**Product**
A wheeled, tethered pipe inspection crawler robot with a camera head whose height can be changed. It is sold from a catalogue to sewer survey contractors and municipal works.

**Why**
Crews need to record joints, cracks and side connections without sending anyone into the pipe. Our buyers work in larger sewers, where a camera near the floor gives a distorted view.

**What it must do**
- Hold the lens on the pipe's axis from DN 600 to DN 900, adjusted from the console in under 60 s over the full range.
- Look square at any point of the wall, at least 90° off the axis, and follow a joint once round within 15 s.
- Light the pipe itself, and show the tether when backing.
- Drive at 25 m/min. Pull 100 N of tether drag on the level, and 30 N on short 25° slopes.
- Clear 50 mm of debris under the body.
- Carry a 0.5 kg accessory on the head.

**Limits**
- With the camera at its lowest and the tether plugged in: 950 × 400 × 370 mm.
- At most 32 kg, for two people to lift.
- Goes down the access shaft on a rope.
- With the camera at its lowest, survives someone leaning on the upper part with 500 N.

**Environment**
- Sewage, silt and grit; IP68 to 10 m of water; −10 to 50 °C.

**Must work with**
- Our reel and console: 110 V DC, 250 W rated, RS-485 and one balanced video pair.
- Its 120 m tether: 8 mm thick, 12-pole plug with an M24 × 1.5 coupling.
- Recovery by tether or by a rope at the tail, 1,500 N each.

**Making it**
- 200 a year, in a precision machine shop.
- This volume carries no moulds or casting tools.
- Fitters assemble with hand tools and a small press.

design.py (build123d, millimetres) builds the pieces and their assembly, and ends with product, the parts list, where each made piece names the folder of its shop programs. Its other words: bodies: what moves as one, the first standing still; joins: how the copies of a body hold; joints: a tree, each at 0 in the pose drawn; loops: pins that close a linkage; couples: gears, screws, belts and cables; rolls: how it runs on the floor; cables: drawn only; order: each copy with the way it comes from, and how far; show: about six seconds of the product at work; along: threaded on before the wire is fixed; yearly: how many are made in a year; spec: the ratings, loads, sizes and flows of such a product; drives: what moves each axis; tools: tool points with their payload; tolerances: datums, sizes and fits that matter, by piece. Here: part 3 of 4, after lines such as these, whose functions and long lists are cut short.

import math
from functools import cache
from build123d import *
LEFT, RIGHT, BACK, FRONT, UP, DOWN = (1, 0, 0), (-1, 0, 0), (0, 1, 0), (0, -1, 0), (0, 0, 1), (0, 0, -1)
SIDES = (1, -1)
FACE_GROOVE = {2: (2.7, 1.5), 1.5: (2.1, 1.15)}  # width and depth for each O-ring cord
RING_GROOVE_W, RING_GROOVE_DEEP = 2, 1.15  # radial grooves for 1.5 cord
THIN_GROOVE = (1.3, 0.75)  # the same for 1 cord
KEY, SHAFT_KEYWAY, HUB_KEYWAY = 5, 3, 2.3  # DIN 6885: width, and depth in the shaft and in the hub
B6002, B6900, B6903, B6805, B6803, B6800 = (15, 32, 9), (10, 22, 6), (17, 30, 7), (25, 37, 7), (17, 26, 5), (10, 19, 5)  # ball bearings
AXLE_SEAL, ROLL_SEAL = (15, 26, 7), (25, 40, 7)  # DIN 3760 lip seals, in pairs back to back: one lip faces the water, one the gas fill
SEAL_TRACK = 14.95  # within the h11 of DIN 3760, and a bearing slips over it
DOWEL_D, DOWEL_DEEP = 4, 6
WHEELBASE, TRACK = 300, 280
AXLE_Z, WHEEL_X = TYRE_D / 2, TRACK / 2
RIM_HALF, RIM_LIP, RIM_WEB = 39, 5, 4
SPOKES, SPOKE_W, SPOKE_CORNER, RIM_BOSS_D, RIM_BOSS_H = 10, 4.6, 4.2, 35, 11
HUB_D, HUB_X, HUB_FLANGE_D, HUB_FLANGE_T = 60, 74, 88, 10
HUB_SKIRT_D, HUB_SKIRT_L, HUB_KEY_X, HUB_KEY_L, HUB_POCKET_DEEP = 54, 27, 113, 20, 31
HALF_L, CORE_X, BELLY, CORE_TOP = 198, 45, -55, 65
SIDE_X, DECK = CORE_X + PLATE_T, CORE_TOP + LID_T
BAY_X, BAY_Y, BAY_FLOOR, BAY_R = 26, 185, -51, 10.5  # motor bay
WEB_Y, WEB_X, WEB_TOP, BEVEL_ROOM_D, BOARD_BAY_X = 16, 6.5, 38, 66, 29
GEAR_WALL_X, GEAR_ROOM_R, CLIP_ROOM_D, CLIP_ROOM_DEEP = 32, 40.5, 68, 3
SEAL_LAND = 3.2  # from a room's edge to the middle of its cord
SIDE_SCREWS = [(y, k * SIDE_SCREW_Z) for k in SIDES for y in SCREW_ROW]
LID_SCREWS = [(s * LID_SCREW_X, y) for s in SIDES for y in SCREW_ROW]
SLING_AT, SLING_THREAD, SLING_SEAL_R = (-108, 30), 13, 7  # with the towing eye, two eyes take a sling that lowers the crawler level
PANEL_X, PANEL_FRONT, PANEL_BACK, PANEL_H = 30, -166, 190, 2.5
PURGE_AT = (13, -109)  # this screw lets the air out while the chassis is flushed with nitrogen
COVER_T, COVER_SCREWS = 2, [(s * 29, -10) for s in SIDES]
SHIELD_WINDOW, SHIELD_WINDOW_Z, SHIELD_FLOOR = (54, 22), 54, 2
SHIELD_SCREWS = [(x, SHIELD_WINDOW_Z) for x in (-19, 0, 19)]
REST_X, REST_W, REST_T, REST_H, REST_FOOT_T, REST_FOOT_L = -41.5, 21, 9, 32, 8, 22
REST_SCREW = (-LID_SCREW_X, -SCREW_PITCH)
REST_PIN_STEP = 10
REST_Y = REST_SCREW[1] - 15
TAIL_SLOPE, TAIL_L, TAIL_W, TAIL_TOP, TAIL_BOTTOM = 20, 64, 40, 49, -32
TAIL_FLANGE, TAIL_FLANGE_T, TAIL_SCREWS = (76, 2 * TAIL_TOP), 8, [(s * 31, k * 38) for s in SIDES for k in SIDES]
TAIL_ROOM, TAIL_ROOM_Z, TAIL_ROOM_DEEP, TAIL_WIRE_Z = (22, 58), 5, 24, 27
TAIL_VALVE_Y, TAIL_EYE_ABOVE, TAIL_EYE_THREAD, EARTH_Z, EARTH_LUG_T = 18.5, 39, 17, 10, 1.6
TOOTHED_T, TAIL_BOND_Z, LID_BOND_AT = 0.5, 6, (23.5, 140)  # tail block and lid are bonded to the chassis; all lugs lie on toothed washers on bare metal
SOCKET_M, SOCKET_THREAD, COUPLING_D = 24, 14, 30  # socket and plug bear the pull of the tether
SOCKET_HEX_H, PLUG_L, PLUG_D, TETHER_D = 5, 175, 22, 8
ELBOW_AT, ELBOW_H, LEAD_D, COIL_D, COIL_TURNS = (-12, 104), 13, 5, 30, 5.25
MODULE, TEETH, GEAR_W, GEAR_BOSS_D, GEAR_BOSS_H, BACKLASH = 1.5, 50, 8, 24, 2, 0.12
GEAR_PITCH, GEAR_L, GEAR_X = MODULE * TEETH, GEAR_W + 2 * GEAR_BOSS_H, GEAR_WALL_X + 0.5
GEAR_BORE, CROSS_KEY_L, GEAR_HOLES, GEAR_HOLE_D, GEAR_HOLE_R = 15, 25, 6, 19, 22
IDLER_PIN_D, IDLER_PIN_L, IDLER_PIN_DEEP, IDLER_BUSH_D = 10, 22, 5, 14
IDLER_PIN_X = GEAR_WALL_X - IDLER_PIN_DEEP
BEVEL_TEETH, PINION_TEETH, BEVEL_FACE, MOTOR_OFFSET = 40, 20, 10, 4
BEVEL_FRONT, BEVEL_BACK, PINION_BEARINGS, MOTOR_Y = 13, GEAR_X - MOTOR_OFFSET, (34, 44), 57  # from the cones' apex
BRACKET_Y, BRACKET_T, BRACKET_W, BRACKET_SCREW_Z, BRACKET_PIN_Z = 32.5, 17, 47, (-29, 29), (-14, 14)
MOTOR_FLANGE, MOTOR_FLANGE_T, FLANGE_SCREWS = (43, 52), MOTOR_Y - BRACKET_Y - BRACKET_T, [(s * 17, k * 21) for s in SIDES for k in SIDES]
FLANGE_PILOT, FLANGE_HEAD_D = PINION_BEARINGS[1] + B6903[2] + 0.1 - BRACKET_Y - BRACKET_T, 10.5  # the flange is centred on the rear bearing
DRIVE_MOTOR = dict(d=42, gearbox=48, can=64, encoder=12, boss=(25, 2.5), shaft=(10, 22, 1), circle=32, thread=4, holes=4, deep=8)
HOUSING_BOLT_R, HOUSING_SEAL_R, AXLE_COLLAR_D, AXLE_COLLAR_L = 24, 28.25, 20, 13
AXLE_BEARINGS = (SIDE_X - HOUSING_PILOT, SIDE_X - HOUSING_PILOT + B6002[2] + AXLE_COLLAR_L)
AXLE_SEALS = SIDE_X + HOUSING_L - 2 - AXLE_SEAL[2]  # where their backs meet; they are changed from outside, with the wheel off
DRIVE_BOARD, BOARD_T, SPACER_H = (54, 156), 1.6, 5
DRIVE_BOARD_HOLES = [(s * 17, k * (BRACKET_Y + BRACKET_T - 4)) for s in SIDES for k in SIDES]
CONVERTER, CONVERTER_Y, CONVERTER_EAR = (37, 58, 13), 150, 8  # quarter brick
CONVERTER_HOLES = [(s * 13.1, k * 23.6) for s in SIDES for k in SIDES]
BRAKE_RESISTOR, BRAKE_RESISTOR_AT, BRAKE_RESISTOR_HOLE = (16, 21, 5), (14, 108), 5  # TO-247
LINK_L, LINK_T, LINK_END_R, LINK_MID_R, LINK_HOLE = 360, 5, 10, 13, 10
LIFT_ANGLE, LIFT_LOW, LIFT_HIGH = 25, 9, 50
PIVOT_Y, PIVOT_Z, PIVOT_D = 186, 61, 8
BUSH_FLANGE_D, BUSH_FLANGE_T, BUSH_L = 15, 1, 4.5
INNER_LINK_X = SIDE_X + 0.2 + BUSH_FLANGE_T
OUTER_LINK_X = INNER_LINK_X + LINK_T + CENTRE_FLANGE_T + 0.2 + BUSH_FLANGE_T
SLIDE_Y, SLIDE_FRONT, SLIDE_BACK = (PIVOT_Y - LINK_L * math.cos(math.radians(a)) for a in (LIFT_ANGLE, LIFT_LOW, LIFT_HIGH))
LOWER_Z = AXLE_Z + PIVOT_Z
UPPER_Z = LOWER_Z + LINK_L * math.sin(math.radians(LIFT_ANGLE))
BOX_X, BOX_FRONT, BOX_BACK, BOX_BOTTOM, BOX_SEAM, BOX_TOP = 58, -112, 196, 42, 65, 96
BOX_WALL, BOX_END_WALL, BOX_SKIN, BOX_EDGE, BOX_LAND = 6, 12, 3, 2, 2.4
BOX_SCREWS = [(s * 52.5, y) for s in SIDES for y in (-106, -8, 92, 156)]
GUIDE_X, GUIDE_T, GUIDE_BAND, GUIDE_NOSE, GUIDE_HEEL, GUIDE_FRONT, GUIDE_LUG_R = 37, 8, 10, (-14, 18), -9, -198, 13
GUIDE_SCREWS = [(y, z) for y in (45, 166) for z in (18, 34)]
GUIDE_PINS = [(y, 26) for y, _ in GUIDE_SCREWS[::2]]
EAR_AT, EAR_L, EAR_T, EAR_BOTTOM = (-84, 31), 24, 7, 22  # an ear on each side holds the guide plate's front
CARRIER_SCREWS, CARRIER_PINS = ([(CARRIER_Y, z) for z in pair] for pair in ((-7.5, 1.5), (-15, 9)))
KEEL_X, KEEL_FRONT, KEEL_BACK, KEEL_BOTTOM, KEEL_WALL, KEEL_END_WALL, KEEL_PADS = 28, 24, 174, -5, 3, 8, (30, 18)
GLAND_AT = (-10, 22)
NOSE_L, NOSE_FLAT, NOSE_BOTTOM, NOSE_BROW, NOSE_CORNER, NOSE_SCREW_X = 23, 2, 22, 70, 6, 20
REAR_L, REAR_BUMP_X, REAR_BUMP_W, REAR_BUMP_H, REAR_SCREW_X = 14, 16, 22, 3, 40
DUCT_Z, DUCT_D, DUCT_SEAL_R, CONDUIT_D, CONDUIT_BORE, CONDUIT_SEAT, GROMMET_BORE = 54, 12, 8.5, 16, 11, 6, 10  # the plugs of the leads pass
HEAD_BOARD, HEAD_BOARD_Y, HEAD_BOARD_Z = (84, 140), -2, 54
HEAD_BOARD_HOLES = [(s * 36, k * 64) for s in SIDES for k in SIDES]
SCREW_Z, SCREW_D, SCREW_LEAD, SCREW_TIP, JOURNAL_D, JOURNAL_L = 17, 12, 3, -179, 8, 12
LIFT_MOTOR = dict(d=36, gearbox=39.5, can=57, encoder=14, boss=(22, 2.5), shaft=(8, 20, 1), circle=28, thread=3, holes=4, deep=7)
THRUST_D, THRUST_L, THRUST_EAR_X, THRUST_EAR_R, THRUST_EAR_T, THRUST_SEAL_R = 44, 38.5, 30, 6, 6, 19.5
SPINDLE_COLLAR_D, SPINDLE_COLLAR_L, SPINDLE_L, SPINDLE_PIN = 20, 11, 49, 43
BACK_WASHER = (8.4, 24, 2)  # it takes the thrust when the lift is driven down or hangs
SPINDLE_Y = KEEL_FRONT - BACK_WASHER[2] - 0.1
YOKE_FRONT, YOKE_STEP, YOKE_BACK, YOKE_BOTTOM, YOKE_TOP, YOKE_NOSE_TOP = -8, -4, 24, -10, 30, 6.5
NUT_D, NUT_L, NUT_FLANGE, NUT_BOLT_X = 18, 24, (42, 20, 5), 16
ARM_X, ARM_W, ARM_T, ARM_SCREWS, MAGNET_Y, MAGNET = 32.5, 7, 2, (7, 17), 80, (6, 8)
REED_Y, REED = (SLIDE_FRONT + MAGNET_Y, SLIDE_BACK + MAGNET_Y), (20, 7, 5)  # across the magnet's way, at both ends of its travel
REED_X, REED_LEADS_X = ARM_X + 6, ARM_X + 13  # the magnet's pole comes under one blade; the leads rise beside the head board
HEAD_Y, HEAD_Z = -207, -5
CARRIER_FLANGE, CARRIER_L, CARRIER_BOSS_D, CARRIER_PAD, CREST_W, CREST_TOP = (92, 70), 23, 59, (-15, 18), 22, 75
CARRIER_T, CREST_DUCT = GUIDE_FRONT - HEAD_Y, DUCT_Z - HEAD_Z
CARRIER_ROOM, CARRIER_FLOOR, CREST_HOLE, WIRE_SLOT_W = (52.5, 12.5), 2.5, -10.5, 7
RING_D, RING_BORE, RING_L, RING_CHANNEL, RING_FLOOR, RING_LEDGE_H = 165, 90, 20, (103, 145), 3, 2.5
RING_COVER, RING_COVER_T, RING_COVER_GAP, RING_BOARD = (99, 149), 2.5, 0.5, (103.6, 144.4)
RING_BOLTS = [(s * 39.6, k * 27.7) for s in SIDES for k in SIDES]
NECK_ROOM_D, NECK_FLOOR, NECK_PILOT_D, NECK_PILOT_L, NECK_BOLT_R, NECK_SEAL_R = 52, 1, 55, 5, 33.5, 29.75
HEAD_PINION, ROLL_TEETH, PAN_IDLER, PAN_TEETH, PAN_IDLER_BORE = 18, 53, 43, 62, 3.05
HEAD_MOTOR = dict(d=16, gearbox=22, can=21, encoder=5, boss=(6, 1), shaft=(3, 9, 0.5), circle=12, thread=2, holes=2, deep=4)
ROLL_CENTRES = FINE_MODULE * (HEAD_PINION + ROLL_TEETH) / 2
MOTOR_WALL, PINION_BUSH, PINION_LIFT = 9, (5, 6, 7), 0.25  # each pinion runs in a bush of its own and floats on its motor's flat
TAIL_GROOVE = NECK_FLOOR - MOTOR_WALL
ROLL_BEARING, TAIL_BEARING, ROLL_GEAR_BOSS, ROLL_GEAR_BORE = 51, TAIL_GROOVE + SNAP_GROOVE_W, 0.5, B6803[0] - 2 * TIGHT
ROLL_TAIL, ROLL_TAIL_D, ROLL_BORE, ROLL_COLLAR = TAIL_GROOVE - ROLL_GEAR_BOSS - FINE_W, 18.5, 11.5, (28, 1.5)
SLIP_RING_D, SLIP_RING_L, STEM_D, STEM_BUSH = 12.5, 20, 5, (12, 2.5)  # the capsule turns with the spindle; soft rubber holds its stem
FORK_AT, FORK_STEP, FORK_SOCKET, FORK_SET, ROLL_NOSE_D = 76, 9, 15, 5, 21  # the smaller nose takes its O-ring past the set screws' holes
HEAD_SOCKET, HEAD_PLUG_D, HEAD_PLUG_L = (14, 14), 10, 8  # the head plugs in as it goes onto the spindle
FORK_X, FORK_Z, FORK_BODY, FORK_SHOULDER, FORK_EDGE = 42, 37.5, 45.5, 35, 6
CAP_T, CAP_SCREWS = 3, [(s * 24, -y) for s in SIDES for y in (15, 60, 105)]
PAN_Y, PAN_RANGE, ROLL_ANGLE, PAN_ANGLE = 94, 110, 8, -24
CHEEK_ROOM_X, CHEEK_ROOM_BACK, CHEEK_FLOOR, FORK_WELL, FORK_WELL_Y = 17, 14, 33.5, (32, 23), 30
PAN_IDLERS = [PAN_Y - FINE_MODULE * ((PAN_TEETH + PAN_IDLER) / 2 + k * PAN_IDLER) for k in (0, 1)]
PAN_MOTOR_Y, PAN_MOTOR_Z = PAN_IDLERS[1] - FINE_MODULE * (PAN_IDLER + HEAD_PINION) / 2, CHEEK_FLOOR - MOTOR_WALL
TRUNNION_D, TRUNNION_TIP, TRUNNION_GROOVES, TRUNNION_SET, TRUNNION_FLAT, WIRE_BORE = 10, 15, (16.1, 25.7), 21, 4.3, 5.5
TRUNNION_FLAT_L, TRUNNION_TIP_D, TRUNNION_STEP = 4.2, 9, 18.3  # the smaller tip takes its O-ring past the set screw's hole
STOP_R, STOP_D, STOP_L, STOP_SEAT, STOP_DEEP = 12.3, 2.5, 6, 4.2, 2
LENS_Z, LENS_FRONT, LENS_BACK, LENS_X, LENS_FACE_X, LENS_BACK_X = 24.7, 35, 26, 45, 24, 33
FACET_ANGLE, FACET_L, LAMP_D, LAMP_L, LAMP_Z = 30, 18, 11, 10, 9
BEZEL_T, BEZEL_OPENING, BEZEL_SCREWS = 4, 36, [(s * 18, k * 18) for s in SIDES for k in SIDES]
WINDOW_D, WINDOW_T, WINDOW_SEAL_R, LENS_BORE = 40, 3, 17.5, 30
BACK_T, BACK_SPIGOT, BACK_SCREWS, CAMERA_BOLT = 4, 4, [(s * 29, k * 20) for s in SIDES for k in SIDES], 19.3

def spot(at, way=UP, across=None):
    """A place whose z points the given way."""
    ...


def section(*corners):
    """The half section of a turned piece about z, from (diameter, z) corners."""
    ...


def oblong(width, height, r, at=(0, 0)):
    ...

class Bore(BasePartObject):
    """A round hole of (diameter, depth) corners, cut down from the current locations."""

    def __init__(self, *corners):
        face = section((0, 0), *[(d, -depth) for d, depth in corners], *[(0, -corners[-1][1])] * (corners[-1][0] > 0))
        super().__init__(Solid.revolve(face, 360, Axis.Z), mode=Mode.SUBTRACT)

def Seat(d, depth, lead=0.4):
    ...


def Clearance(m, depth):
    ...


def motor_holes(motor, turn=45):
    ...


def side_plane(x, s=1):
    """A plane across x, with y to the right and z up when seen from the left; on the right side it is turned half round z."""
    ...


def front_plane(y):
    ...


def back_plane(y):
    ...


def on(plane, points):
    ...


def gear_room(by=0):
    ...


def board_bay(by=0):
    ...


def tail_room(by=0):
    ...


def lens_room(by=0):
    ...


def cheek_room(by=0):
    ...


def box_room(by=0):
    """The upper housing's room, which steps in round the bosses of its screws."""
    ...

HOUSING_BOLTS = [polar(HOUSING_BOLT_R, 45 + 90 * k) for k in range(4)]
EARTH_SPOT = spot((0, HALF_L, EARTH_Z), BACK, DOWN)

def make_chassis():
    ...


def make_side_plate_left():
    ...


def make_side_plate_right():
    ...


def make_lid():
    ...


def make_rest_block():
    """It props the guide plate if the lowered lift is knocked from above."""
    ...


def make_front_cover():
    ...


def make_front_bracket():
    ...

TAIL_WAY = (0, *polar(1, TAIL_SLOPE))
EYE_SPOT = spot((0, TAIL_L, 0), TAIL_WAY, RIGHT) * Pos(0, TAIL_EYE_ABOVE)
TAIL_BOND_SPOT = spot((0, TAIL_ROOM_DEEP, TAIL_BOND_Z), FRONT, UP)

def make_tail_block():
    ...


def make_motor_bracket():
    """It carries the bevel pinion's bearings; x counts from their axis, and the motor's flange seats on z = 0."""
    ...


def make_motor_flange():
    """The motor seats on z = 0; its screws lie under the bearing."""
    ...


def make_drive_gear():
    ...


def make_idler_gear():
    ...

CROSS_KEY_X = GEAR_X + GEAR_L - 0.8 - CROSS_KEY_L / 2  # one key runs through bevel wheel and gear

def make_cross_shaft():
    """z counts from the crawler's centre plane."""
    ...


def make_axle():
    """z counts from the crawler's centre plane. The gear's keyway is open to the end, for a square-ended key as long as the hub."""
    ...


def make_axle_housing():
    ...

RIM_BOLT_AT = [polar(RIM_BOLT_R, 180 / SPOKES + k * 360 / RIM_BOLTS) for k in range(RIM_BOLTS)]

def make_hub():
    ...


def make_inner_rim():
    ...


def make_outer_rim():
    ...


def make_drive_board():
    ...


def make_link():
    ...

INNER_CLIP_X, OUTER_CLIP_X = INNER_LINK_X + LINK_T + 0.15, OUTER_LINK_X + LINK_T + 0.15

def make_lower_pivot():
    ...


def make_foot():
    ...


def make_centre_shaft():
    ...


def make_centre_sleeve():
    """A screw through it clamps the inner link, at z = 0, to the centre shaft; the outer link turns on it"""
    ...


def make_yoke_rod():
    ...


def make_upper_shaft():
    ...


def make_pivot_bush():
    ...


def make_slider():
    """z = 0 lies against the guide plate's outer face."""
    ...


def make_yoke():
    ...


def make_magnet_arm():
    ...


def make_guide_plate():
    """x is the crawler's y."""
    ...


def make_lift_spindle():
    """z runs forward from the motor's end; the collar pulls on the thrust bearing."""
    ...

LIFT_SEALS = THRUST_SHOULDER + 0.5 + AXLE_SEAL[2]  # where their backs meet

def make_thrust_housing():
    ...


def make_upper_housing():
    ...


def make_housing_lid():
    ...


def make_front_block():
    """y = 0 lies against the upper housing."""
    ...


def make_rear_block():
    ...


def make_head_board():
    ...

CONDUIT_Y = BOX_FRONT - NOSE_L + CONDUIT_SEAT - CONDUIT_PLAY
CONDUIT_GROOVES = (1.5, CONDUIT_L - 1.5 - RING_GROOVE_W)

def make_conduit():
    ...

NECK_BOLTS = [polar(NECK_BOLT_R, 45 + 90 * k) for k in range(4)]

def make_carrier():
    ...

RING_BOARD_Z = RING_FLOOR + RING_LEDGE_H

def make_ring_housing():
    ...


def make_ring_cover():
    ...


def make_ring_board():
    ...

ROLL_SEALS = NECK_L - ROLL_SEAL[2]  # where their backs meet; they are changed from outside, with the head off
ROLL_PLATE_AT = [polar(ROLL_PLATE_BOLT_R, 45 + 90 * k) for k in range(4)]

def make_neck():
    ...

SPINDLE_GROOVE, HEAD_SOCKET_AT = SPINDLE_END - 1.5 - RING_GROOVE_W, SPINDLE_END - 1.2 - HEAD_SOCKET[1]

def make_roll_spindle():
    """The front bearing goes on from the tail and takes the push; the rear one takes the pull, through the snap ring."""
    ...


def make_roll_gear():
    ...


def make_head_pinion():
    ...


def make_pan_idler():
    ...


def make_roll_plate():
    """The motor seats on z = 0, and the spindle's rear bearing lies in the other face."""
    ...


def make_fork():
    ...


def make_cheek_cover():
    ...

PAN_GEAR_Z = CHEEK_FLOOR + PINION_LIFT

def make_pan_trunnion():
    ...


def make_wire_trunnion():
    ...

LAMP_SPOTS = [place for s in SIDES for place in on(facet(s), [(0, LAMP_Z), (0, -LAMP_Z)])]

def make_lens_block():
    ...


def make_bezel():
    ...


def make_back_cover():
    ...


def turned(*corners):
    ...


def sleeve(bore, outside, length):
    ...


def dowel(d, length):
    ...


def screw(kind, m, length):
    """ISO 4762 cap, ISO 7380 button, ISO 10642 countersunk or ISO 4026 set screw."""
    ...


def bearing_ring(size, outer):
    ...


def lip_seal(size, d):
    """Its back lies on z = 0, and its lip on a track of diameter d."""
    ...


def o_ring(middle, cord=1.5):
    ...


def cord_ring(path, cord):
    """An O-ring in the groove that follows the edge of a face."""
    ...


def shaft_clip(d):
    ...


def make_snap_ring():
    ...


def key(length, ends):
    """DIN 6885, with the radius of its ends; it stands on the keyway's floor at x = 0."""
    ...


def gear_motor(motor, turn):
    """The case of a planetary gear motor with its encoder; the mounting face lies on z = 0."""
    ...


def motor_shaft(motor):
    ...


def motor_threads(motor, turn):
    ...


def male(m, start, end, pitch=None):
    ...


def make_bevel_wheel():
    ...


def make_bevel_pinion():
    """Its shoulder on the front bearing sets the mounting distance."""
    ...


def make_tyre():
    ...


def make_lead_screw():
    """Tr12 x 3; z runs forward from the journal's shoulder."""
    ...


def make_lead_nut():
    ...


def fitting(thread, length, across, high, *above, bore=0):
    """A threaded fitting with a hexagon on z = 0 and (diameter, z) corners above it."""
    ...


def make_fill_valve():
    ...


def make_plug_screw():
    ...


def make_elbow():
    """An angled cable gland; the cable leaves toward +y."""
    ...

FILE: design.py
def make_tether_plug():
    """It screws onto the socket's barrel at z = 0."""
    with BuildPart() as plug:
        revolve(section((SOCKET_M, 0), (COUPLING_D, 0, 1), (COUPLING_D, 26, 2), (PLUG_D, 26), (PLUG_D, PLUG_L - 22, 1), (17, PLUG_L - 22), (17, PLUG_L - 18), (19, PLUG_L - 18, 0.5), (19, PLUG_L - 6, 1), (13, PLUG_L),
                        (TETHER_D + 0.2, PLUG_L), (TETHER_D + 0.2, PLUG_L - 20), (0, PLUG_L - 20), (0, SOCKET_THREAD + 2), (SOCKET_M, SOCKET_THREAD + 2)), Axis.Z)
        with Locations((0, 0, 12)):
            with PolarLocations(COUPLING_D / 2 + 0.6, 18):
                Cylinder(1.3, 18, mode=Mode.SUBTRACT)
    return plug.part


def eye_bolt(m, length):
    """DIN 580."""
    with BuildPart() as eye:
        revolve(section((0, -length), (m, -length, 0.1 * m), (m, 0), (2.5 * m, 0), (2.5 * m, 0.4 * m), (1.8 * m, 0.8 * m), (0, 0.8 * m)), Axis.Z)
        with Locations(spot((0, 0, 2.26 * m), BACK)):
            Torus(1.75 * m, 0.49 * m)
    return eye.part


def ring_lug(m):
    """The wire leaves along +x."""
    with BuildPart() as lug:
        extrude(oblong(12, 8, 3.5, (2, 0)), EARTH_LUG_T)
        with Locations(spot((7, 0, 2.1), LEFT)):
            add(sleeve(2.6, 4.18, 7))
        with Locations((0, 0, EARTH_LUG_T)):
            Bore((m + 0.3, 0), (m + 0.3, EARTH_LUG_T))
    return lug.part


def toothed_washer(m):
    with BuildPart() as washer:
        add(sleeve(m + 0.3, 2 * m, TOOTHED_T))
        with PolarLocations(m, 8):
            Box(m / 2, 0.6, 2, mode=Mode.SUBTRACT)
    return washer.part


def make_brake_resistor():
    """Its screw stands at the origin, and its leads leave toward -y."""
    wide, long, thick = BRAKE_RESISTOR
    with BuildPart() as resistor:
        extrude(oblong(wide, long, 0.5, (0, BRAKE_RESISTOR_HOLE - long / 2)), thick)
        with Locations((0, 0, thick)):
            Clearance(3, thick)
    return resistor.part


def make_grommet():
    return turned((GROMMET_BORE, 1.5, -0.7), (DUCT_D + 4, 1.5, -0.7), (DUCT_D + 4, 0), (DUCT_D + 0.3, 0), (DUCT_D + 0.3, -BOX_END_WALL, 0.4), (GROMMET_BORE, -BOX_END_WALL))


def make_converter():
    wide, long, high = CONVERTER
    with BuildPart() as brick:
        extrude(oblong(wide, long, 2), high)
        with Locations(*on(Plane.XY.offset(high), CONVERTER_HOLES)):
            Box(11, 11, 2 * (high - CONVERTER_EAR), mode=Mode.SUBTRACT)
            Clearance(3, high)
    return brick.part


def make_reed_switch():
    with BuildPart() as reed:
        extrude(oblong(*REED[:2], 1), REED[2])
    return reed.part


def make_slip_ring_stator():
    """The stem; z counts from the capsule's rear face."""
    end = -ROLL_TAIL - CARRIER_ROOM[1] - STEM_BUSH[1]
    return turned((0, end), (STEM_D, end, 0.3), (STEM_D, SLIP_RING_L - 4.5), (0, SLIP_RING_L - 4.5))


CAMERA_L, CAMERA_BODY, CAMERA_BARREL_D = 53, (32, 28, 14), 24
CAMERA_SOCKET, CAMERA_PLUG = (4, TRUNNION_TIP - 0.5), (5, 10)  # on the pan axis


def make_camera():
    with BuildPart() as camera:
        extrude(oblong(2 * CAMERA_BOLT + 6, 10, 3), 2)
        extrude(oblong(*CAMERA_BODY[:2], 2), CAMERA_BODY[2])
        revolve(section((0, 0), (CAMERA_BARREL_D, 0), (CAMERA_BARREL_D, CAMERA_L - 12), (LENS_BORE - 1, CAMERA_L - 10), (LENS_BORE - 1, CAMERA_L), (24, CAMERA_L), (16, CAMERA_L - 4), (0, CAMERA_L - 2)), Axis.Z)
        with Locations(*[(s * CAMERA_BOLT, 0, 2) for s in SIDES]):
            Clearance(2.5, 2)
        with Locations(spot((0, CAMERA_SOCKET[1], LENS_BACK - BACK_SPIGOT), BACK)):
            Cylinder(3.5, 5, align=(Align.CENTER, Align.CENTER, Align.MAX))
            Seat(CAMERA_SOCKET[0], 4.2)
    return camera.part


def make_link_bush():
    return turned((PIVOT_D, -BUSH_FLANGE_T), (BUSH_FLANGE_D, -BUSH_FLANGE_T), (BUSH_FLANGE_D, 0), (LINK_HOLE, 0), (LINK_HOLE, BUSH_L, 0.3), (PIVOT_D, BUSH_L))


def make_tether_socket():
    return fitting(SOCKET_M, SOCKET_THREAD, 32, SOCKET_HEX_H, (SOCKET_M, SOCKET_HEX_H + SOCKET_THREAD, 0.5))


def make_gland():
    return fitting(12, 8, 15, 3.5, (12, 5.5), (16.7, 5.5), (16.7, 17), (12, 22), bore=LEAD_D + 0.2)


def make_rear_camera():
    """Six lamps stand round its lens"""
    with BuildPart() as camera:
        revolve(section((0, -7), (16, -7, 0.5), (16, 0), (22, 0), (22, 7, 0.6), (10, 7), (8, 5.5), (0, 6.5)), Axis.Z)
        with Locations((0, 0, 7)):
            with PolarLocations(7.7, 6):
                Bore((3.6, 0), (2, 1))
    return camera.part


def make_lamp():
    return turned((0, -LAMP_L), (LAMP_D, -LAMP_L, 0.4), (LAMP_D, 0), (LAMP_D - 1.5, 0), (5, -3), (4, -1.5, -1.5), (0, -1))


def make_slip_ring_rotor():
    return turned((STEM_D + 0.06, 0), (SLIP_RING_D, 0), (SLIP_RING_D, SLIP_RING_L, 0.4), (0, SLIP_RING_L), (0, SLIP_RING_L - 4), (STEM_D + 0.06, SLIP_RING_L - 4))


def make_head_socket():
    """A keyway in its mouth takes the plug's rib."""
    d, length = HEAD_SOCKET
    with BuildPart() as socket:
        revolve(section((0, 0), (d, 0, 0.4), (d, length), (HEAD_PLUG_D + 0.1, length, 0.6), (HEAD_PLUG_D + 0.1, length - HEAD_PLUG_L), (0, length - HEAD_PLUG_L)), Axis.Z)
        with Locations((0, HEAD_PLUG_D / 2, length)):
            Box(1.8, 2, 2 * HEAD_PLUG_L, mode=Mode.SUBTRACT)
    return socket.part


def make_head_plug():
    """Its collar lies on the floor of the fork's socket at z = 0."""
    shank = FORK_SOCKET - FORK_WELL_Y + FORK_WELL[1] / 2
    with BuildPart() as plug:
        revolve(section((0, shank), (HEAD_PLUG_D, shank, 0.3), (HEAD_PLUG_D, 0), (HEAD_PLUG_D + 3, 0), (HEAD_PLUG_D + 3, 1), (HEAD_PLUG_D - 0.1, 1),
                        (HEAD_PLUG_D - 0.1, HEAD_PLUG_L + 1, 0.5), (0, HEAD_PLUG_L + 1)), Axis.Z)
        extrude(Plane.XY.offset(1) * oblong(1.5, 1.6, 0, (0, HEAD_PLUG_D / 2)), HEAD_PLUG_L - 1)
    return plug.part


def make_camera_plug():
    """It goes in through the wire trunnion; z counts from the roll axis."""
    (d, length), nose, tip = CAMERA_PLUG, CAMERA_SOCKET[0], CAMERA_SOCKET[1] - 4
    return turned((0, tip), (nose, tip, 0.4), (nose, CAMERA_SOCKET[1]), (d, CAMERA_SOCKET[1]), (d, CAMERA_SOCKET[1] + length, 0.5), (0, CAMERA_SOCKET[1] + length))


# Where things stand
CHASSIS, DECK_TOP = Pos(0, 0, AXLE_Z), Pos(0, 0, AXLE_Z + DECK)
LID, TAIL = CHASSIS * Pos(0, 0, CORE_TOP), CHASSIS * Pos(0, HALF_L, 0)
NOSE = CHASSIS * Location(front_plane(-HALF_L))
SOCKET = TAIL * spot((0, TAIL_L, 0), TAIL_WAY, LEFT)
FLANKS = [CHASSIS * Location(side_plane(0, s)) for s in SIDES]
CORNERS = [(s, k * WHEELBASE / 2) for s in SIDES for k in (-1, 1)]  # left front, left rear, right front, right rear
AXLE_AT = [CHASSIS * Pos(0, y, 0) * Location(side_plane(0, s)) for s, y in CORNERS]
WHEEL_AT = [place * Rot(0, 0, s * 360 / TEETH) for place, (s, _) in zip(AXLE_AT, CORNERS)]
IDLER_AT = [CHASSIS * Pos(0, y / 2, 0) * Location(side_plane(0, s)) for s, y in CORNERS]
MOTOR_AT = [flank * spot((MOTOR_Y, 0, MOTOR_OFFSET), RIGHT, UP) for flank in FLANKS]
BRACKET_AT = [motor * Pos(0, 0, MOTOR_FLANGE_T) for motor in MOTOR_AT]
PINION_AT = [flank * spot((0, 0, MOTOR_OFFSET), LEFT, UP) for flank in FLANKS]
DRIVE_BOARD_AT = CHASSIS * Pos(0, 0, WEB_TOP + SPACER_H)
CONVERTER_AT = LID * spot((0, CONVERTER_Y, 0), DOWN, LEFT)
BRAKE_AT, EARTH = LID * spot((*BRAKE_RESISTOR_AT, 0), DOWN, RIGHT), CHASSIS * EARTH_SPOT
BONDS = [LID * spot((*LID_BOND_AT, 0), DOWN, BACK), TAIL * TAIL_BOND_SPOT]
SLING_EYES = [CHASSIS * spot((s * SIDE_X, *SLING_AT), (s, 0, 0), UP) for s in SIDES]
ELBOW = DECK_TOP * Pos(*ELBOW_AT, PANEL_H)

LOWER_PIVOT, FOOT, UPPER_PIVOT, YOKE_PIVOT = (0, PIVOT_Y, LOWER_Z), (0, SLIDE_Y, LOWER_Z), (0, PIVOT_Y, UPPER_Z), (0, SLIDE_Y, UPPER_Z)
CROSSING = (0, (PIVOT_Y + SLIDE_Y) / 2, (LOWER_Z + UPPER_Z) / 2)
PLATFORM, YOKE, EAR = Pos(0, 0, UPPER_Z), Pos(YOKE_PIVOT), (0, EAR_AT[0], UPPER_Z + EAR_AT[1])
BULKHEAD = PLATFORM * spot((0, KEEL_FRONT, SCREW_Z), FRONT, LEFT)
LIFT_MOTOR_AT, SPINDLE = BULKHEAD * Pos(0, 0, -KEEL_END_WALL), BULKHEAD * Pos(0, 0, KEEL_FRONT - SPINDLE_Y)
NUT = YOKE * spot((0, YOKE_STEP, SCREW_Z), FRONT, LEFT)
HEAD_BOARD_AT = PLATFORM * Pos(0, HEAD_BOARD_Y, HEAD_BOARD_Z)
CONDUIT = PLATFORM * spot((0, CONDUIT_Y, DUCT_Z), FRONT, LEFT)
GLAND = PLATFORM * spot((GLAND_AT[0], KEEL_BACK, GLAND_AT[1]), BACK)

HEAD = PLATFORM * spot((0, HEAD_Y, HEAD_Z), FRONT, LEFT)
ROLL, ROLL_PLATE = HEAD * Rot(0, 0, -ROLL_ANGLE), HEAD * spot((0, 0, NECK_FLOOR), DOWN, RIGHT)
ROLL_MOTOR_AT = ROLL_PLATE * Pos(0, -ROLL_CENTRES)
FORK = PLATFORM * Pos(0, HEAD_Y - FORK_AT, HEAD_Z) * Rot(0, ROLL_ANGLE, 0)
CHEEKS = [FORK, FORK * Rot(0, 180, 0)]
PAN_MOTOR_AT = FORK * Pos(0, -PAN_MOTOR_Y, PAN_MOTOR_Z)
HEAD_MOTORS = [ROLL_MOTOR_AT, PAN_MOTOR_AT]
HEAD_SHAFTS = [ROLL_MOTOR_AT * Rot(0, 0, -ROLL_ANGLE * ROLL_TEETH / HEAD_PINION), PAN_MOTOR_AT * Rot(0, 0, -90 - PAN_ANGLE * PAN_TEETH / HEAD_PINION)]
LENS = FORK * Pos(0, -PAN_Y, 0) * Rot(0, 0, PAN_ANGLE)
TRUNNIONS = [LENS * Rot(0, 0, 180), LENS * Rot(0, 180, 0)]
LENS_FACE, LENS_REAR = LENS * Location(front_plane(-LENS_FRONT)), LENS * Location(back_plane(LENS_BACK))
CAMERA = LENS_REAR * spot((0, 0, -BACK_SPIGOT), DOWN, LEFT)
FLIP, IN_GROOVE = Rot(0, 180, 0), Pos(0, 0, -FACE_GROOVE[1.5][1] / 2)

def up(z):
    return Pos(0, 0, z)


def each(place, points, z=0):
    return [place * Pos(*p) * up(z) for p in points]


def pair(pivot, x):
    """The left and the right end of a pivot, x from the centre plane."""
    return [Pos(pivot) * Location(side_plane(x, s)) for s in SIDES]


if __name__ == "__main__":
    tyre, hub, inner_rim, outer_rim, axle, axle_housing = make_tyre(), make_hub(), make_inner_rim(), make_outer_rim(), make_axle(), make_axle_housing()
    drive_gear, idler_gear, cross_shaft, bevel_wheel, bevel_pinion = make_drive_gear(), make_idler_gear(), make_cross_shaft(), make_bevel_wheel(), make_bevel_pinion()
    motor_bracket, drive_motor, drive_shaft, side_cord = make_motor_bracket(), gear_motor(DRIVE_MOTOR, 45), motor_shaft(DRIVE_MOTOR), cord_ring(gear_room(SEAL_LAND), 2)
    idler_pin, idler_bush, shim, spacer = dowel(IDLER_PIN_D, IDLER_PIN_L), sleeve(IDLER_PIN_D + 0.04, IDLER_BUSH_D, GEAR_L), sleeve(10.05, 16, 0.5), sleeve(3.2, 6, SPACER_H)
    wheel_washer, link_washer, fill_valve, reed_switch = sleeve(8.4, 16, 1.6), sleeve(5.3, 15, 1), make_fill_valve(), make_reed_switch()
    link, link_bush, lower_pivot, foot, slider = make_link(), make_link_bush(), make_lower_pivot(), make_foot(), make_slider()
    guide_plate, pivot_bush, head_motor, head_shaft = make_guide_plate(), make_pivot_bush(), gear_motor(HEAD_MOTOR, 0), motor_shaft(HEAD_MOTOR)
    head_pinion, pan_idler, pan_pin, lamp = make_head_pinion(), make_pan_idler(), dowel(3, 8), make_lamp()
    motor_flange, centre_sleeve, locating_pin, pinion_bush = make_motor_flange(), make_centre_sleeve(), dowel(DOWEL_D, GUIDE_T + DOWEL_DEEP), sleeve(*PINION_BUSH)
    pinion_spacer = sleeve(B6903[0] + 0.1, 21, PINION_BEARINGS[1] - PINION_BEARINGS[0] - B6903[2])
    axle_spacer, bracket_pin = sleeve(GEAR_BORE + 0.1, 20, AXLE_BEARINGS[0] - GEAR_X - GEAR_L), dowel(DOWEL_D, 10)
    cross_key, gear_key, hub_key = key(CROSS_KEY_L, KEY / 2), key(GEAR_L, 0), key(HUB_KEY_L, KEY / 2)
    sling_eye, earth_lug, bond_lug, bond_washer = eye_bolt(8, SLING_THREAD), ring_lug(4), ring_lug(3), toothed_washer(3)
    cheek_cover, cheek_cord, grommet = make_cheek_cover(), cord_ring(cheek_room(BOX_LAND), 1.5), make_grommet()
    assembly = Compound(children=[
        CHASSIS * make_chassis(),  # Chassis-1
        CHASSIS * Pos(CORE_X, 0, 0) * make_side_plate_left(),  # Side plate left-1
        CHASSIS * Pos(-CORE_X, 0, 0) * make_side_plate_right(),  # Side plate right-1
        *[flank * up(CORE_X) * side_cord for flank in FLANKS],  # Side O-ring
        *[place * screw("sunk", 4, 16) for flank in FLANKS for place in each(flank, SIDE_SCREWS, SIDE_X)],  # Side screw
        *[place * sling_eye for place in SLING_EYES],  # Sling eye
        *[place * IN_GROOVE * o_ring(SLING_SEAL_R) for place in SLING_EYES],  # Sling eye O-ring
        LID * make_lid(),  # Lid-1
        LID * cord_ring(board_bay(SEAL_LAND), 2),  # Lid O-ring-1
        *[DECK_TOP * Pos(*p) * screw("sunk", 4, 12) for p in LID_SCREWS if p != REST_SCREW],  # Lid screw
        DECK_TOP * Pos(REST_X, REST_Y) * make_rest_block(),  # Rest block-1
        DECK_TOP * Pos(*REST_SCREW, REST_FOOT_T) * screw("cap", 4, 20),  # Rest screw-1
        LID * Pos(REST_SCREW[0], REST_SCREW[1] - REST_PIN_STEP) * dowel(3, 10),  # Rest pin-1
        ELBOW * make_elbow(),  # Elbow gland-1
        DECK_TOP * Pos(*PURGE_AT, PANEL_H) * screw("button", 4, 6),  # Purge screw-1
        CONVERTER_AT * make_converter(),  # Converter-1
        *[place * screw("cap", 3, 12) for place in each(CONVERTER_AT, CONVERTER_HOLES, CONVERTER_EAR)],  # Converter screw
        BRAKE_AT * make_brake_resistor(),  # Brake resistor-1
        BRAKE_AT * up(BRAKE_RESISTOR[2]) * sleeve(3.2, 7, 0.5),  # Brake resistor washer-1
        BRAKE_AT * up(BRAKE_RESISTOR[2] + 0.5) * screw("cap", 3, 10),  # Brake resistor screw-1
        NOSE * make_front_cover(),  # Front cover-1
        NOSE * up(COVER_T) * make_front_bracket(),  # Front bracket-1
        *[place * screw("button", 4, 8) for place in each(NOSE, COVER_SCREWS, COVER_T)],  # Front cover screw
        *[place * screw("button", 4, 10) for place in each(NOSE, SHIELD_SCREWS, COVER_T + SHIELD_FLOOR)],  # Front bracket screw
        TAIL * make_tail_block(),  # Tail block-1
        TAIL * Location(front_plane(0)) * cord_ring(tail_room(SEAL_LAND), 2),  # Tail O-ring-1
        *[TAIL * place * screw("cap", 5, 16) for place in on(back_plane(TAIL_FLANGE_T), TAIL_SCREWS)],  # Tail screw
        SOCKET * make_tether_socket(),  # Tether socket-1
        SOCKET * up(SOCKET_HEX_H) * make_tether_plug(),  # Tether plug-1
        TAIL * EYE_SPOT * eye_bolt(10, TAIL_EYE_THREAD),  # Towing eye-1
        EARTH * toothed_washer(4),  # Toothed washer-1
        *[EARTH * up(TOOTHED_T + k * EARTH_LUG_T) * Rot(0, 0, 180 * k) * earth_lug for k in (0, 1)],  # Earth lug
        EARTH * up(TOOTHED_T + 2 * EARTH_LUG_T) * screw("cap", 4, 10),  # Earth screw-1
        *[place * bond_washer for place in BONDS],  # Bonding washer
        *[place * up(TOOTHED_T) * bond_lug for place in BONDS],  # Bonding lug
        *[place * up(TOOTHED_T + EARTH_LUG_T) * screw("cap", 3, 6) for place in BONDS],  # Bonding screw
        TAIL * spot((TAIL_W / 2, TAIL_VALVE_Y, TAIL_ROOM_Z), LEFT) * fill_valve,  # Fill valve-1
        PLATFORM * Pos(0, BOX_FRONT - NOSE_L / 2 - 1, NOSE_BROW) * fill_valve,  # Fill valve-2
        *[place * motor_bracket for place in BRACKET_AT],  # Motor bracket
        *[flank * Pos(BRACKET_Y + BRACKET_T / 2, z, GEAR_WALL_X) * screw("sunk", 4, 16) for flank in FLANKS for z in BRACKET_SCREW_Z],  # Motor bracket screw
        *[flank * Pos(BRACKET_Y + BRACKET_T / 2, z, BAY_X - DOWEL_DEEP) * bracket_pin for flank in FLANKS for z in BRACKET_PIN_Z],  # Motor bracket pin
        *[place * motor_flange for place in MOTOR_AT],  # Motor flange
        *[place * FLIP * screw("cap", 4, 16) for motor in MOTOR_AT for place in each(motor, FLANGE_SCREWS)],  # Motor flange screw
        *[place * drive_motor for place in MOTOR_AT],  # Drive motor
        *[place * drive_shaft for place in MOTOR_AT],  # Drive motor shaft
        *[place * screw("sunk", 4, 12) for motor in MOTOR_AT for place in each(motor, motor_holes(DRIVE_MOTOR), MOTOR_FLANGE_T - FLANGE_PILOT - 0.2)],  # Drive motor screw
        *[place * bevel_pinion for place in PINION_AT],  # Bevel pinion
        *[place * up(PINION_BEARINGS[0] + B6903[2]) * pinion_spacer for place in PINION_AT],  # Pinion spacer
        *[place * up(z) * bearing_ring(B6903, False) for place in PINION_AT for z in PINION_BEARINGS],  # Pinion bearing inner ring
        *[place * up(z) * bearing_ring(B6903, True) for place in PINION_AT for z in PINION_BEARINGS],  # Pinion bearing outer ring
        *[flank * cross_shaft for flank in FLANKS],  # Cross shaft
        *[flank * up(MOTOR_OFFSET) * bevel_wheel for flank in FLANKS],  # Bevel wheel
        *[flank * up(GEAR_X + GEAR_L) * shim for flank in FLANKS],  # Cross shaft shim
        *[flank * Pos(GEAR_BORE / 2 - SHAFT_KEYWAY, 0, CROSS_KEY_X) * cross_key for flank in FLANKS],  # Cross shaft key
        *[flank * up(z) * bearing_ring(B6900, False) for flank in FLANKS for z in (WEB_X - B6900[2], CORE_X)],  # Cross bearing inner ring
        *[flank * up(z) * bearing_ring(B6900, True) for flank in FLANKS for z in (WEB_X - B6900[2], CORE_X)],  # Cross bearing outer ring
        *[place * up(GEAR_X) * drive_gear for place in WHEEL_AT + FLANKS],  # Drive gear
        *[place * up(GEAR_X) * Rot(0, 0, 180 / TEETH) * idler_gear for place in IDLER_AT],  # Idler gear
        *[place * up(GEAR_X) * idler_bush for place in IDLER_AT],  # Idler bush
        *[place * up(IDLER_PIN_X) * idler_pin for place in IDLER_AT],  # Idler pin
        *[place * up(SIDE_X) * axle_housing for place in AXLE_AT],  # Axle housing
        *[place * up(SIDE_X) * IN_GROOVE * o_ring(HOUSING_SEAL_R) for place in AXLE_AT],  # Axle housing O-ring
        *[place * FLIP * screw("sunk", 4, 16) for at in AXLE_AT for place in each(at, HOUSING_BOLTS, CORE_X)],  # Axle housing screw
        *[place * up(AXLE_SEALS) * turn * lip_seal(AXLE_SEAL, SEAL_TRACK) for place in AXLE_AT for turn in (FLIP, Pos())],  # Axle seal
        *[place * up(z) * bearing_ring(B6002, False) for place in AXLE_AT for z in AXLE_BEARINGS],  # Axle bearing inner ring
        *[place * up(z) * bearing_ring(B6002, True) for place in AXLE_AT for z in AXLE_BEARINGS],  # Axle bearing outer ring
        *[place * axle for place in WHEEL_AT],  # Axle
        *[place * up(GEAR_X + GEAR_L) * axle_spacer for place in WHEEL_AT],  # Axle spacer
        *[place * Pos(GEAR_BORE / 2 - SHAFT_KEYWAY, 0, GEAR_X + GEAR_L / 2) * gear_key for place in WHEEL_AT],  # Axle gear key
        *[place * up(GEAR_X - 0.05) * FLIP * shaft_clip(GEAR_BORE) for place in WHEEL_AT],  # Axle circlip
        *[place * Pos(B6002[0] / 2 - SHAFT_KEYWAY, 0, HUB_KEY_X) * hub_key for place in WHEEL_AT],  # Hub key
        *[place * up(HUB_X) * hub for place in WHEEL_AT],  # Hub
        *[place * up(WHEEL_X) * FLIP * inner_rim for place in WHEEL_AT],  # Inner rim
        *[place * up(WHEEL_X) * outer_rim for place in WHEEL_AT],  # Outer rim
        *[place * up(WHEEL_X) * tyre for place in WHEEL_AT],  # Tyre
        *[place * screw("cap", 5, 16) for at in WHEEL_AT for place in each(at, RIM_BOLT_AT, WHEEL_X + RIM_WEB)],  # Rim screw
        *[place * up(WHEEL_X + RIM_BOSS_H) * wheel_washer for place in WHEEL_AT],  # Wheel washer
        *[place * up(WHEEL_X + RIM_BOSS_H + 1.6) * screw("cap", 8, 20) for place in WHEEL_AT],  # Wheel screw
        DRIVE_BOARD_AT * make_drive_board(),  # Drive board-1
        *[place * spacer for place in each(DRIVE_BOARD_AT, DRIVE_BOARD_HOLES, -SPACER_H)],  # Board spacer
        *[place * screw("cap", 3, 12) for place in each(DRIVE_BOARD_AT, DRIVE_BOARD_HOLES, BOARD_T)],  # Drive board screw
        *[place * Rot(0, 0, -s * LIFT_ANGLE) * link for s, place in zip(SIDES, pair(CROSSING, INNER_LINK_X))],  # Inner link
        *[place * Rot(0, 0, s * LIFT_ANGLE) * link for s, place in zip(SIDES, pair(CROSSING, OUTER_LINK_X))],  # Outer link
        *[place * link_bush for pivot in (LOWER_PIVOT, YOKE_PIVOT) for place in pair(pivot, INNER_LINK_X)],  # Inner link bush
        *[place * link_bush for pivot in (FOOT, CROSSING) for place in pair(pivot, OUTER_LINK_X)],  # Outer link bush
        *[place * shaft_clip(PIVOT_D) for pivot in (LOWER_PIVOT, YOKE_PIVOT) for place in pair(pivot, INNER_CLIP_X + 0.05)],  # Inner link circlip
        *[place * shaft_clip(PIVOT_D) for place in pair(FOOT, OUTER_CLIP_X + 0.05)],  # Outer link circlip
        *[place * lower_pivot for place in pair(LOWER_PIVOT, CORE_X)],  # Lower pivot
        *[place * foot for place in pair(FOOT, CORE_X)],  # Foot
        spot(CROSSING, LEFT) * make_centre_shaft(),  # Centre shaft-1
        *[place * centre_sleeve for place in pair(CROSSING, INNER_LINK_X + LINK_T)],  # Centre sleeve
        *[place * link_washer for place in pair(CROSSING, OUTER_CLIP_X)],  # Centre washer
        *[place * screw("button", 5, 20) for place in pair(CROSSING, OUTER_CLIP_X + 1)],  # Centre screw, thread lock
        spot(UPPER_PIVOT, LEFT) * make_upper_shaft(),  # Upper shaft-1
        *[place * link_washer for place in pair(UPPER_PIVOT, OUTER_LINK_X + LINK_T)],  # Upper shaft washer
        *[place * screw("button", 5, 10) for place in pair(UPPER_PIVOT, OUTER_LINK_X + LINK_T + 1)],  # Upper shaft screw, thread lock
        YOKE * make_yoke(),  # Yoke-1
        spot(YOKE_PIVOT, LEFT) * make_yoke_rod(),  # Yoke rod-1
        *[place * Rot(0, 0, turn) * slider for place, turn in zip(pair(YOKE_PIVOT, GUIDE_X + GUIDE_T + 0.1), (0, 180))],  # Slider
        NUT * make_lead_nut(),  # Lead nut-1
        *[NUT * Pos(s * NUT_BOLT_X, 0, NUT_FLANGE[2]) * screw("cap", 4, 12) for s in SIDES],  # Lead nut screw
        YOKE * Pos(ARM_X, 0, YOKE_TOP) * make_magnet_arm(),  # Magnet arm-1
        *[YOKE * Pos(ARM_X, y, YOKE_TOP + ARM_T) * screw("cap", 3, 8) for y in ARM_SCREWS],  # Magnet arm screw
        YOKE * Pos(ARM_X, MAGNET_Y, YOKE_TOP + ARM_T) * turned((0, 0), (MAGNET[0], 0, 0.2), (*MAGNET, 0.2), (0, MAGNET[1])),  # Magnet-1
        *[PLATFORM * Location(side_plane(s * (GUIDE_X + GUIDE_T / 2) - GUIDE_T / 2)) * guide_plate for s in SIDES],  # Guide plate
        *[place * pivot_bush for place in pair(UPPER_PIVOT, GUIDE_X + GUIDE_T)],  # Pivot bush
        *[place * screw("cap", 4, 14) for y, z in GUIDE_SCREWS for place in pair((0, y, UPPER_Z + z), GUIDE_X + GUIDE_T)],  # Guide plate screw
        *[place * screw("cap", 4, 14) for y, z in CARRIER_SCREWS for place in pair((0, y, UPPER_Z + z), GUIDE_X + GUIDE_T)],  # Carrier screw
        *[place * locating_pin for y, z in GUIDE_PINS for place in pair((0, y, UPPER_Z + z), GUIDE_X - DOWEL_DEEP)],  # Guide plate pin
        *[place * locating_pin for y, z in CARRIER_PINS for place in pair((0, y, UPPER_Z + z), GUIDE_X - DOWEL_DEEP)],  # Carrier pin
        *[place * link_washer for place in pair(EAR, GUIDE_X + GUIDE_T + EAR_T)],  # Ear washer
        *[place * screw("cap", 5, 14) for place in pair(EAR, GUIDE_X + GUIDE_T + EAR_T + 1)],  # Ear screw
        PLATFORM * make_upper_housing(),  # Upper housing-1
        *[PLATFORM * spot((0, y, DUCT_Z), way) * grommet for y, way in ((BOX_FRONT + BOX_END_WALL, BACK), (BOX_BACK - BOX_END_WALL, FRONT))],  # Grommet
        PLATFORM * up(BOX_SEAM) * make_housing_lid(),  # Housing lid-1
        PLATFORM * up(BOX_SEAM) * cord_ring(box_room(BOX_LAND), 1.5),  # Housing O-ring-1
        *[place * FLIP * screw("cap", 4, 25) for place in each(PLATFORM, BOX_SCREWS, BOX_BOTTOM + 4.5)],  # Housing screw
        PLATFORM * Pos(0, BOX_FRONT, 0) * make_front_block(),  # Front block-1
        *[PLATFORM * spot((s * NOSE_SCREW_X, BOX_FRONT - NOSE_L + 4.5, DUCT_Z), FRONT) * screw("cap", 4, 25) for s in SIDES],  # Front block screw
        PLATFORM * Pos(0, BOX_BACK, 0) * make_rear_block(),  # Rear block-1
        *[PLATFORM * spot((s * REAR_SCREW_X, BOX_BACK + REAR_L - 4.5, DUCT_Z), BACK) * screw("cap", 4, 16) for s in SIDES],  # Rear block screw
        *[PLATFORM * spot((0, y, DUCT_Z), way) * IN_GROOVE * o_ring(DUCT_SEAL_R) for y, way in ((BOX_FRONT, BACK), (BOX_BACK, FRONT), (HEAD_Y, FRONT))],  # Duct O-ring
        PLATFORM * spot((0, BOX_BACK + REAR_L, DUCT_Z), BACK) * make_rear_camera(),  # Rear camera-1
        GLAND * make_gland(),  # Cable gland-1
        HEAD_BOARD_AT * make_head_board(),  # Head board-1
        *[place * screw("cap", 3, 8) for place in each(HEAD_BOARD_AT, HEAD_BOARD_HOLES, BOARD_T)],  # Head board screw
        *[PLATFORM * Pos(REED_X, y, BOX_BOTTOM + BOX_SKIN) * reed_switch for y in REED_Y],  # Reed switch
        LIFT_MOTOR_AT * gear_motor(LIFT_MOTOR, 45),  # Lift motor-1
        LIFT_MOTOR_AT * motor_shaft(LIFT_MOTOR),  # Lift motor shaft-1
        *[place * screw("sunk", 3, 12) for place in each(BULKHEAD, motor_holes(LIFT_MOTOR))],  # Lift motor screw
        BULKHEAD * sleeve(*BACK_WASHER),  # Thrust washer-1
        SPINDLE * make_lift_spindle(),  # Lift spindle-1
        SPINDLE * spot((9, 0, SPINDLE_COLLAR_L / 2), LEFT) * screw("set", 5, 6),  # Lift set screw-1
        SPINDLE * up(SPINDLE_L) * make_lead_screw(),  # Lead screw-1
        SPINDLE * spot((-7, 0, SPINDLE_PIN), LEFT) * dowel(DOWEL_D, 14),  # Lead screw pin-1
        SPINDLE * up(SPINDLE_COLLAR_L) * bearing_ring(B6002, False),  # Thrust bearing inner ring-1
        SPINDLE * up(SPINDLE_COLLAR_L) * bearing_ring(B6002, True),  # Thrust bearing outer ring-1
        BULKHEAD * make_thrust_housing(),  # Thrust housing-1
        BULKHEAD * FLIP * IN_GROOVE * o_ring(THRUST_SEAL_R),  # Thrust O-ring-1
        *[BULKHEAD * up(LIFT_SEALS) * turn * lip_seal(AXLE_SEAL, SEAL_TRACK) for turn in (Pos(), FLIP)],  # Lift seal
        *[BULKHEAD * Pos(s * THRUST_EAR_X, 0, THRUST_EAR_T) * screw("cap", 4, 12) for s in SIDES],  # Thrust housing screw
        CONDUIT * make_conduit(),  # Conduit-1
        *[CONDUIT * up(z + RING_GROOVE_W / 2) * o_ring(CONDUIT_D / 2 - 0.5) for z in CONDUIT_GROOVES],  # Conduit O-ring
        HEAD * make_carrier(),  # Carrier-1
        HEAD * spot((0, CREST_TOP, CREST_HOLE), BACK) * make_plug_screw(),  # Screw plug-1
        HEAD * make_ring_housing(),  # Ring housing-1
        HEAD * up(RING_BOARD_Z) * make_ring_board(),  # Ring board-1
        HEAD * up(RING_L - RING_COVER_T) * make_ring_cover(),  # Ring cover-1
        *[place * FLIP * screw("cap", 3, 16) for place in each(HEAD, RING_BOLTS, -CARRIER_T)],  # Ring screw
        HEAD * make_neck(),  # Neck-1
        HEAD * IN_GROOVE * o_ring(NECK_SEAL_R),  # Neck O-ring-1
        *[place * FLIP * screw("cap", 3, 16) for place in each(HEAD, NECK_BOLTS, -CARRIER_T)],  # Neck screw
        *[HEAD * up(ROLL_SEALS) * turn * lip_seal(ROLL_SEAL, ROLL_SEAL[0]) for turn in (FLIP, Pos())],  # Roll seal
        HEAD * up(ROLL_BEARING) * bearing_ring(B6805, False),  # Roll bearing inner ring-1
        HEAD * up(ROLL_BEARING) * bearing_ring(B6805, True),  # Roll bearing outer ring-1
        HEAD * up(TAIL_BEARING) * bearing_ring(B6803, False),  # Rear roll bearing inner ring-1
        HEAD * up(TAIL_BEARING) * bearing_ring(B6803, True),  # Rear roll bearing outer ring-1
        ROLL * make_roll_spindle(),  # Roll spindle-1
        ROLL * up(TAIL_GROOVE + 0.05) * make_snap_ring(),  # Roll circlip-1
        ROLL * up(ROLL_TAIL) * Rot(0, 0, -90) * make_roll_gear(),  # Roll gear-1
        ROLL * up(SPINDLE_GROOVE + RING_GROOVE_W / 2) * o_ring(ROLL_NOSE_D / 2 - 0.5),  # Spindle O-ring-1
        ROLL_PLATE * make_roll_plate(),  # Roll plate-1
        *[place * screw("cap", 3, 16) for place in each(ROLL_PLATE, ROLL_PLATE_AT, MOTOR_WALL)],  # Roll plate screw
        HEAD * up(ROLL_TAIL) * make_slip_ring_stator(),  # Slip ring stator-1
        ROLL * up(ROLL_TAIL) * make_slip_ring_rotor(),  # Slip ring rotor-1
        HEAD * up(-CARRIER_ROOM[1] - STEM_BUSH[1]) * sleeve(STEM_D, *STEM_BUSH),  # Slip ring bush-1
        ROLL * up(HEAD_SOCKET_AT) * make_head_socket(),  # Head socket-1
        FORK * Location(back_plane(-FORK_SOCKET)) * make_head_plug(),  # Head plug-1
        *[place * head_motor for place in HEAD_MOTORS],  # Head motor
        *[place * head_shaft for place in HEAD_SHAFTS],  # Head motor shaft
        *[place * screw("sunk", 2, 12) for motor in HEAD_MOTORS for place in each(motor, motor_holes(HEAD_MOTOR, 0), MOTOR_WALL)],  # Head motor screw
        *[place * up(MOTOR_WALL - PINION_BUSH[2]) * pinion_bush for place in HEAD_MOTORS],  # Pinion bush
        *[place * up(MOTOR_WALL + PINION_LIFT) * head_pinion for place in HEAD_SHAFTS],  # Head pinion
        FORK * make_fork(),  # Fork-1
        *[FORK * spot((s * (B6805[0] / 2 + 9), -FORK_SET, 0), (s, 0, 0)) * screw("set", 4, 10) for s in SIDES],  # Fork set screw
        *[cheek * up(FORK_Z) * cheek_cover for cheek in CHEEKS],  # Cheek cover
        *[cheek * up(FORK_Z) * cheek_cord for cheek in CHEEKS],  # Cheek O-ring
        *[place * screw("sunk", 2.5, 8) for cheek in CHEEKS for place in each(cheek, CAP_SCREWS, FORK_Z + CAP_T)],  # Cheek screw
        *[FORK * Pos(0, -y, PAN_GEAR_Z) * Rot(0, 0, -90 - s * PAN_ANGLE * PAN_TEETH / PAN_IDLER) * pan_idler for s, y in zip(SIDES, PAN_IDLERS)],  # Pan idler
        *[FORK * Pos(0, -y, CHEEK_FLOOR - 4.5) * pan_pin for y in PAN_IDLERS],  # Pan idler pin
        FORK * Pos(0, -STOP_R - PAN_Y, CHEEK_FLOOR - STOP_SEAT) * dowel(STOP_D, STOP_L),  # Stop pin-1
        *[place * up(CHEEK_FLOOR - B6800[2]) * bearing_ring(B6800, False) for place in TRUNNIONS],  # Pan bearing inner ring
        *[place * up(CHEEK_FLOOR - B6800[2]) * bearing_ring(B6800, True) for place in TRUNNIONS],  # Pan bearing outer ring
        TRUNNIONS[0] * make_pan_trunnion(),  # Pan trunnion-1
        TRUNNIONS[1] * make_wire_trunnion(),  # Wire trunnion-1

        *[place * up(TRUNNION_GROOVES[0] + THIN_GROOVE[0] / 2) * o_ring(TRUNNION_TIP_D / 2 - 0.25, 1) for place in TRUNNIONS],  # Trunnion tip O-ring
        *[place * up(TRUNNION_GROOVES[1] + RING_GROOVE_W / 2) * o_ring(TRUNNION_D / 2 - 0.5) for place in TRUNNIONS],  # Trunnion O-ring
        *[place * spot((TRUNNION_FLAT + 10, 0, TRUNNION_SET), LEFT) * screw("set", 4, 10) for place in TRUNNIONS],  # Trunnion set screw
        LENS * make_lens_block(),  # Lens block-1
        LENS_FACE * up(-WINDOW_T) * turned((0, 0), (WINDOW_D, 0, 0.2), (WINDOW_D, WINDOW_T, 0.2), (0, WINDOW_T)),  # Window-1
        LENS_FACE * up(-WINDOW_T - 0.05) * IN_GROOVE * o_ring(WINDOW_SEAL_R),  # Window O-ring-1
        LENS_FACE * make_bezel(),  # Bezel-1
        *[place * screw("sunk", 2.5, 8) for place in each(LENS_FACE, BEZEL_SCREWS, BEZEL_T)],  # Bezel screw
        *[LENS * place * lamp for place in LAMP_SPOTS],  # Head lamp
        LENS_REAR * make_back_cover(),  # Back cover-1
        LENS_REAR * cord_ring(lens_room(BOX_LAND), 1.5),  # Back cover O-ring-1
        *[place * screw("sunk", 2.5, 8) for place in each(LENS_REAR, BACK_SCREWS, BACK_T)],  # Back cover screw
        CAMERA * make_camera(),  # Camera-1
        TRUNNIONS[1] * make_camera_plug(),  # Camera plug-1
        *[CAMERA * Pos(s * CAMERA_BOLT, 0, 2) * screw("cap", 2.5, 6) for s in SIDES],  # Camera screw
    ])


def n(name, *numbers):
    return [f"{name}-{k}" for k in numbers or (1,)]


def batch(name, size, k=1):
    """The k-th set of so many copies."""
    return n(name, *range((k - 1) * size + 1, k * size + 1))


def one(*names):
    return [f"{name}-1" for name in names]


def where(place, *point):
    return [round(v, 3) for v in (place * Pos(*(point or (0, 0, 0)))).position]


def toward(place, way=UP):
    return [round(v, 6) for v in (place * Pos(*way)).position - place.position]


def put(copies, way=None, travel=30):
    return {"put": [copies] if isinstance(copies, str) else copies, **({"from": list(way), "travel": travel} if way else {})}


def group(name, *steps):
    return {"group": name, "steps": list(steps)}


def rings(bearing, k=1):
    return n(f"{bearing} inner ring", k) + n(f"{bearing} outer ring", k)


def hinge(name, parent, at, axis, **more):
    return {"name": name, "type": "hinge", "on": parent, "moves": name, "at": list(at), "axis": list(axis), **more}


def made(material, finish, *names, **more):
    return {name: {"folder": name.lower().replace(" ", "_").replace("-", "_"), "material": material, "finish": finish, **more} for name in names}


def bought(what, *names, **more):
    return {name: {"bought": what, **more} for name in names}


def gear_motor_parts(what, name, motor, turn, grams):
    return {**bought(what, name, finish="steel", material="steel", grams=grams, threads=motor_threads(motor, turn)), **bought(what, f"{name} shaft", finish="steel", material="steel")}


def bearing_parts(size, name):
    return bought(f"BEARING {size}", f"{name} inner ring", f"{name} outer ring")


def cord_name(path, cord):
    return f"O-ring NBR 70, {path.outer_wire().length / math.pi - cord:.0f} x {cord}"


def seal_name(size):
    return "rotary shaft seal {} x {} x {}, pressure lip to 5 bar, stainless spring, nbr".format(*size)


def ring_name(middle):
    return f"ORING {2 * middle - 1.5:g}x1.5"


def screws(what, *names):
    return bought(what, *names, finish="stainless steel", material="stainless steel A2")


def thread(m, length, pitch=None):
    return [male(m, (0, 0, 0), (0, 0, -length), pitch)]


ALU, STAINLESS, HARD_STAINLESS = "aluminium 6061-T6", "stainless steel 316", "stainless steel 420"
SHEET, ALLOY = "stainless steel 304", "alloy steel 42CrMo4"
RUBBER, STEEL, INOX = dict(finish="black rubber", material="rubber NBR"), dict(finish="steel", material="steel"), dict(finish="stainless steel", material="stainless steel")
PIECES = {
    **made(ALU, "aluminium", "Chassis", "Tail block", "Rest block", "Motor bracket", "Motor flange", "Axle housing", "Hub", "Yoke", "Guide plate", "Thrust housing", "Upper housing", "Housing lid",
           "Front block", "Rear block", "Conduit", "Carrier", "Ring housing", "Neck", "Roll plate", "Fork", "Cheek cover", "Lens block", "Back cover", "Bezel"),
    **made(ALU, "polished aluminium", "Side plate left", "Side plate right", "Lid", "Front bracket"),
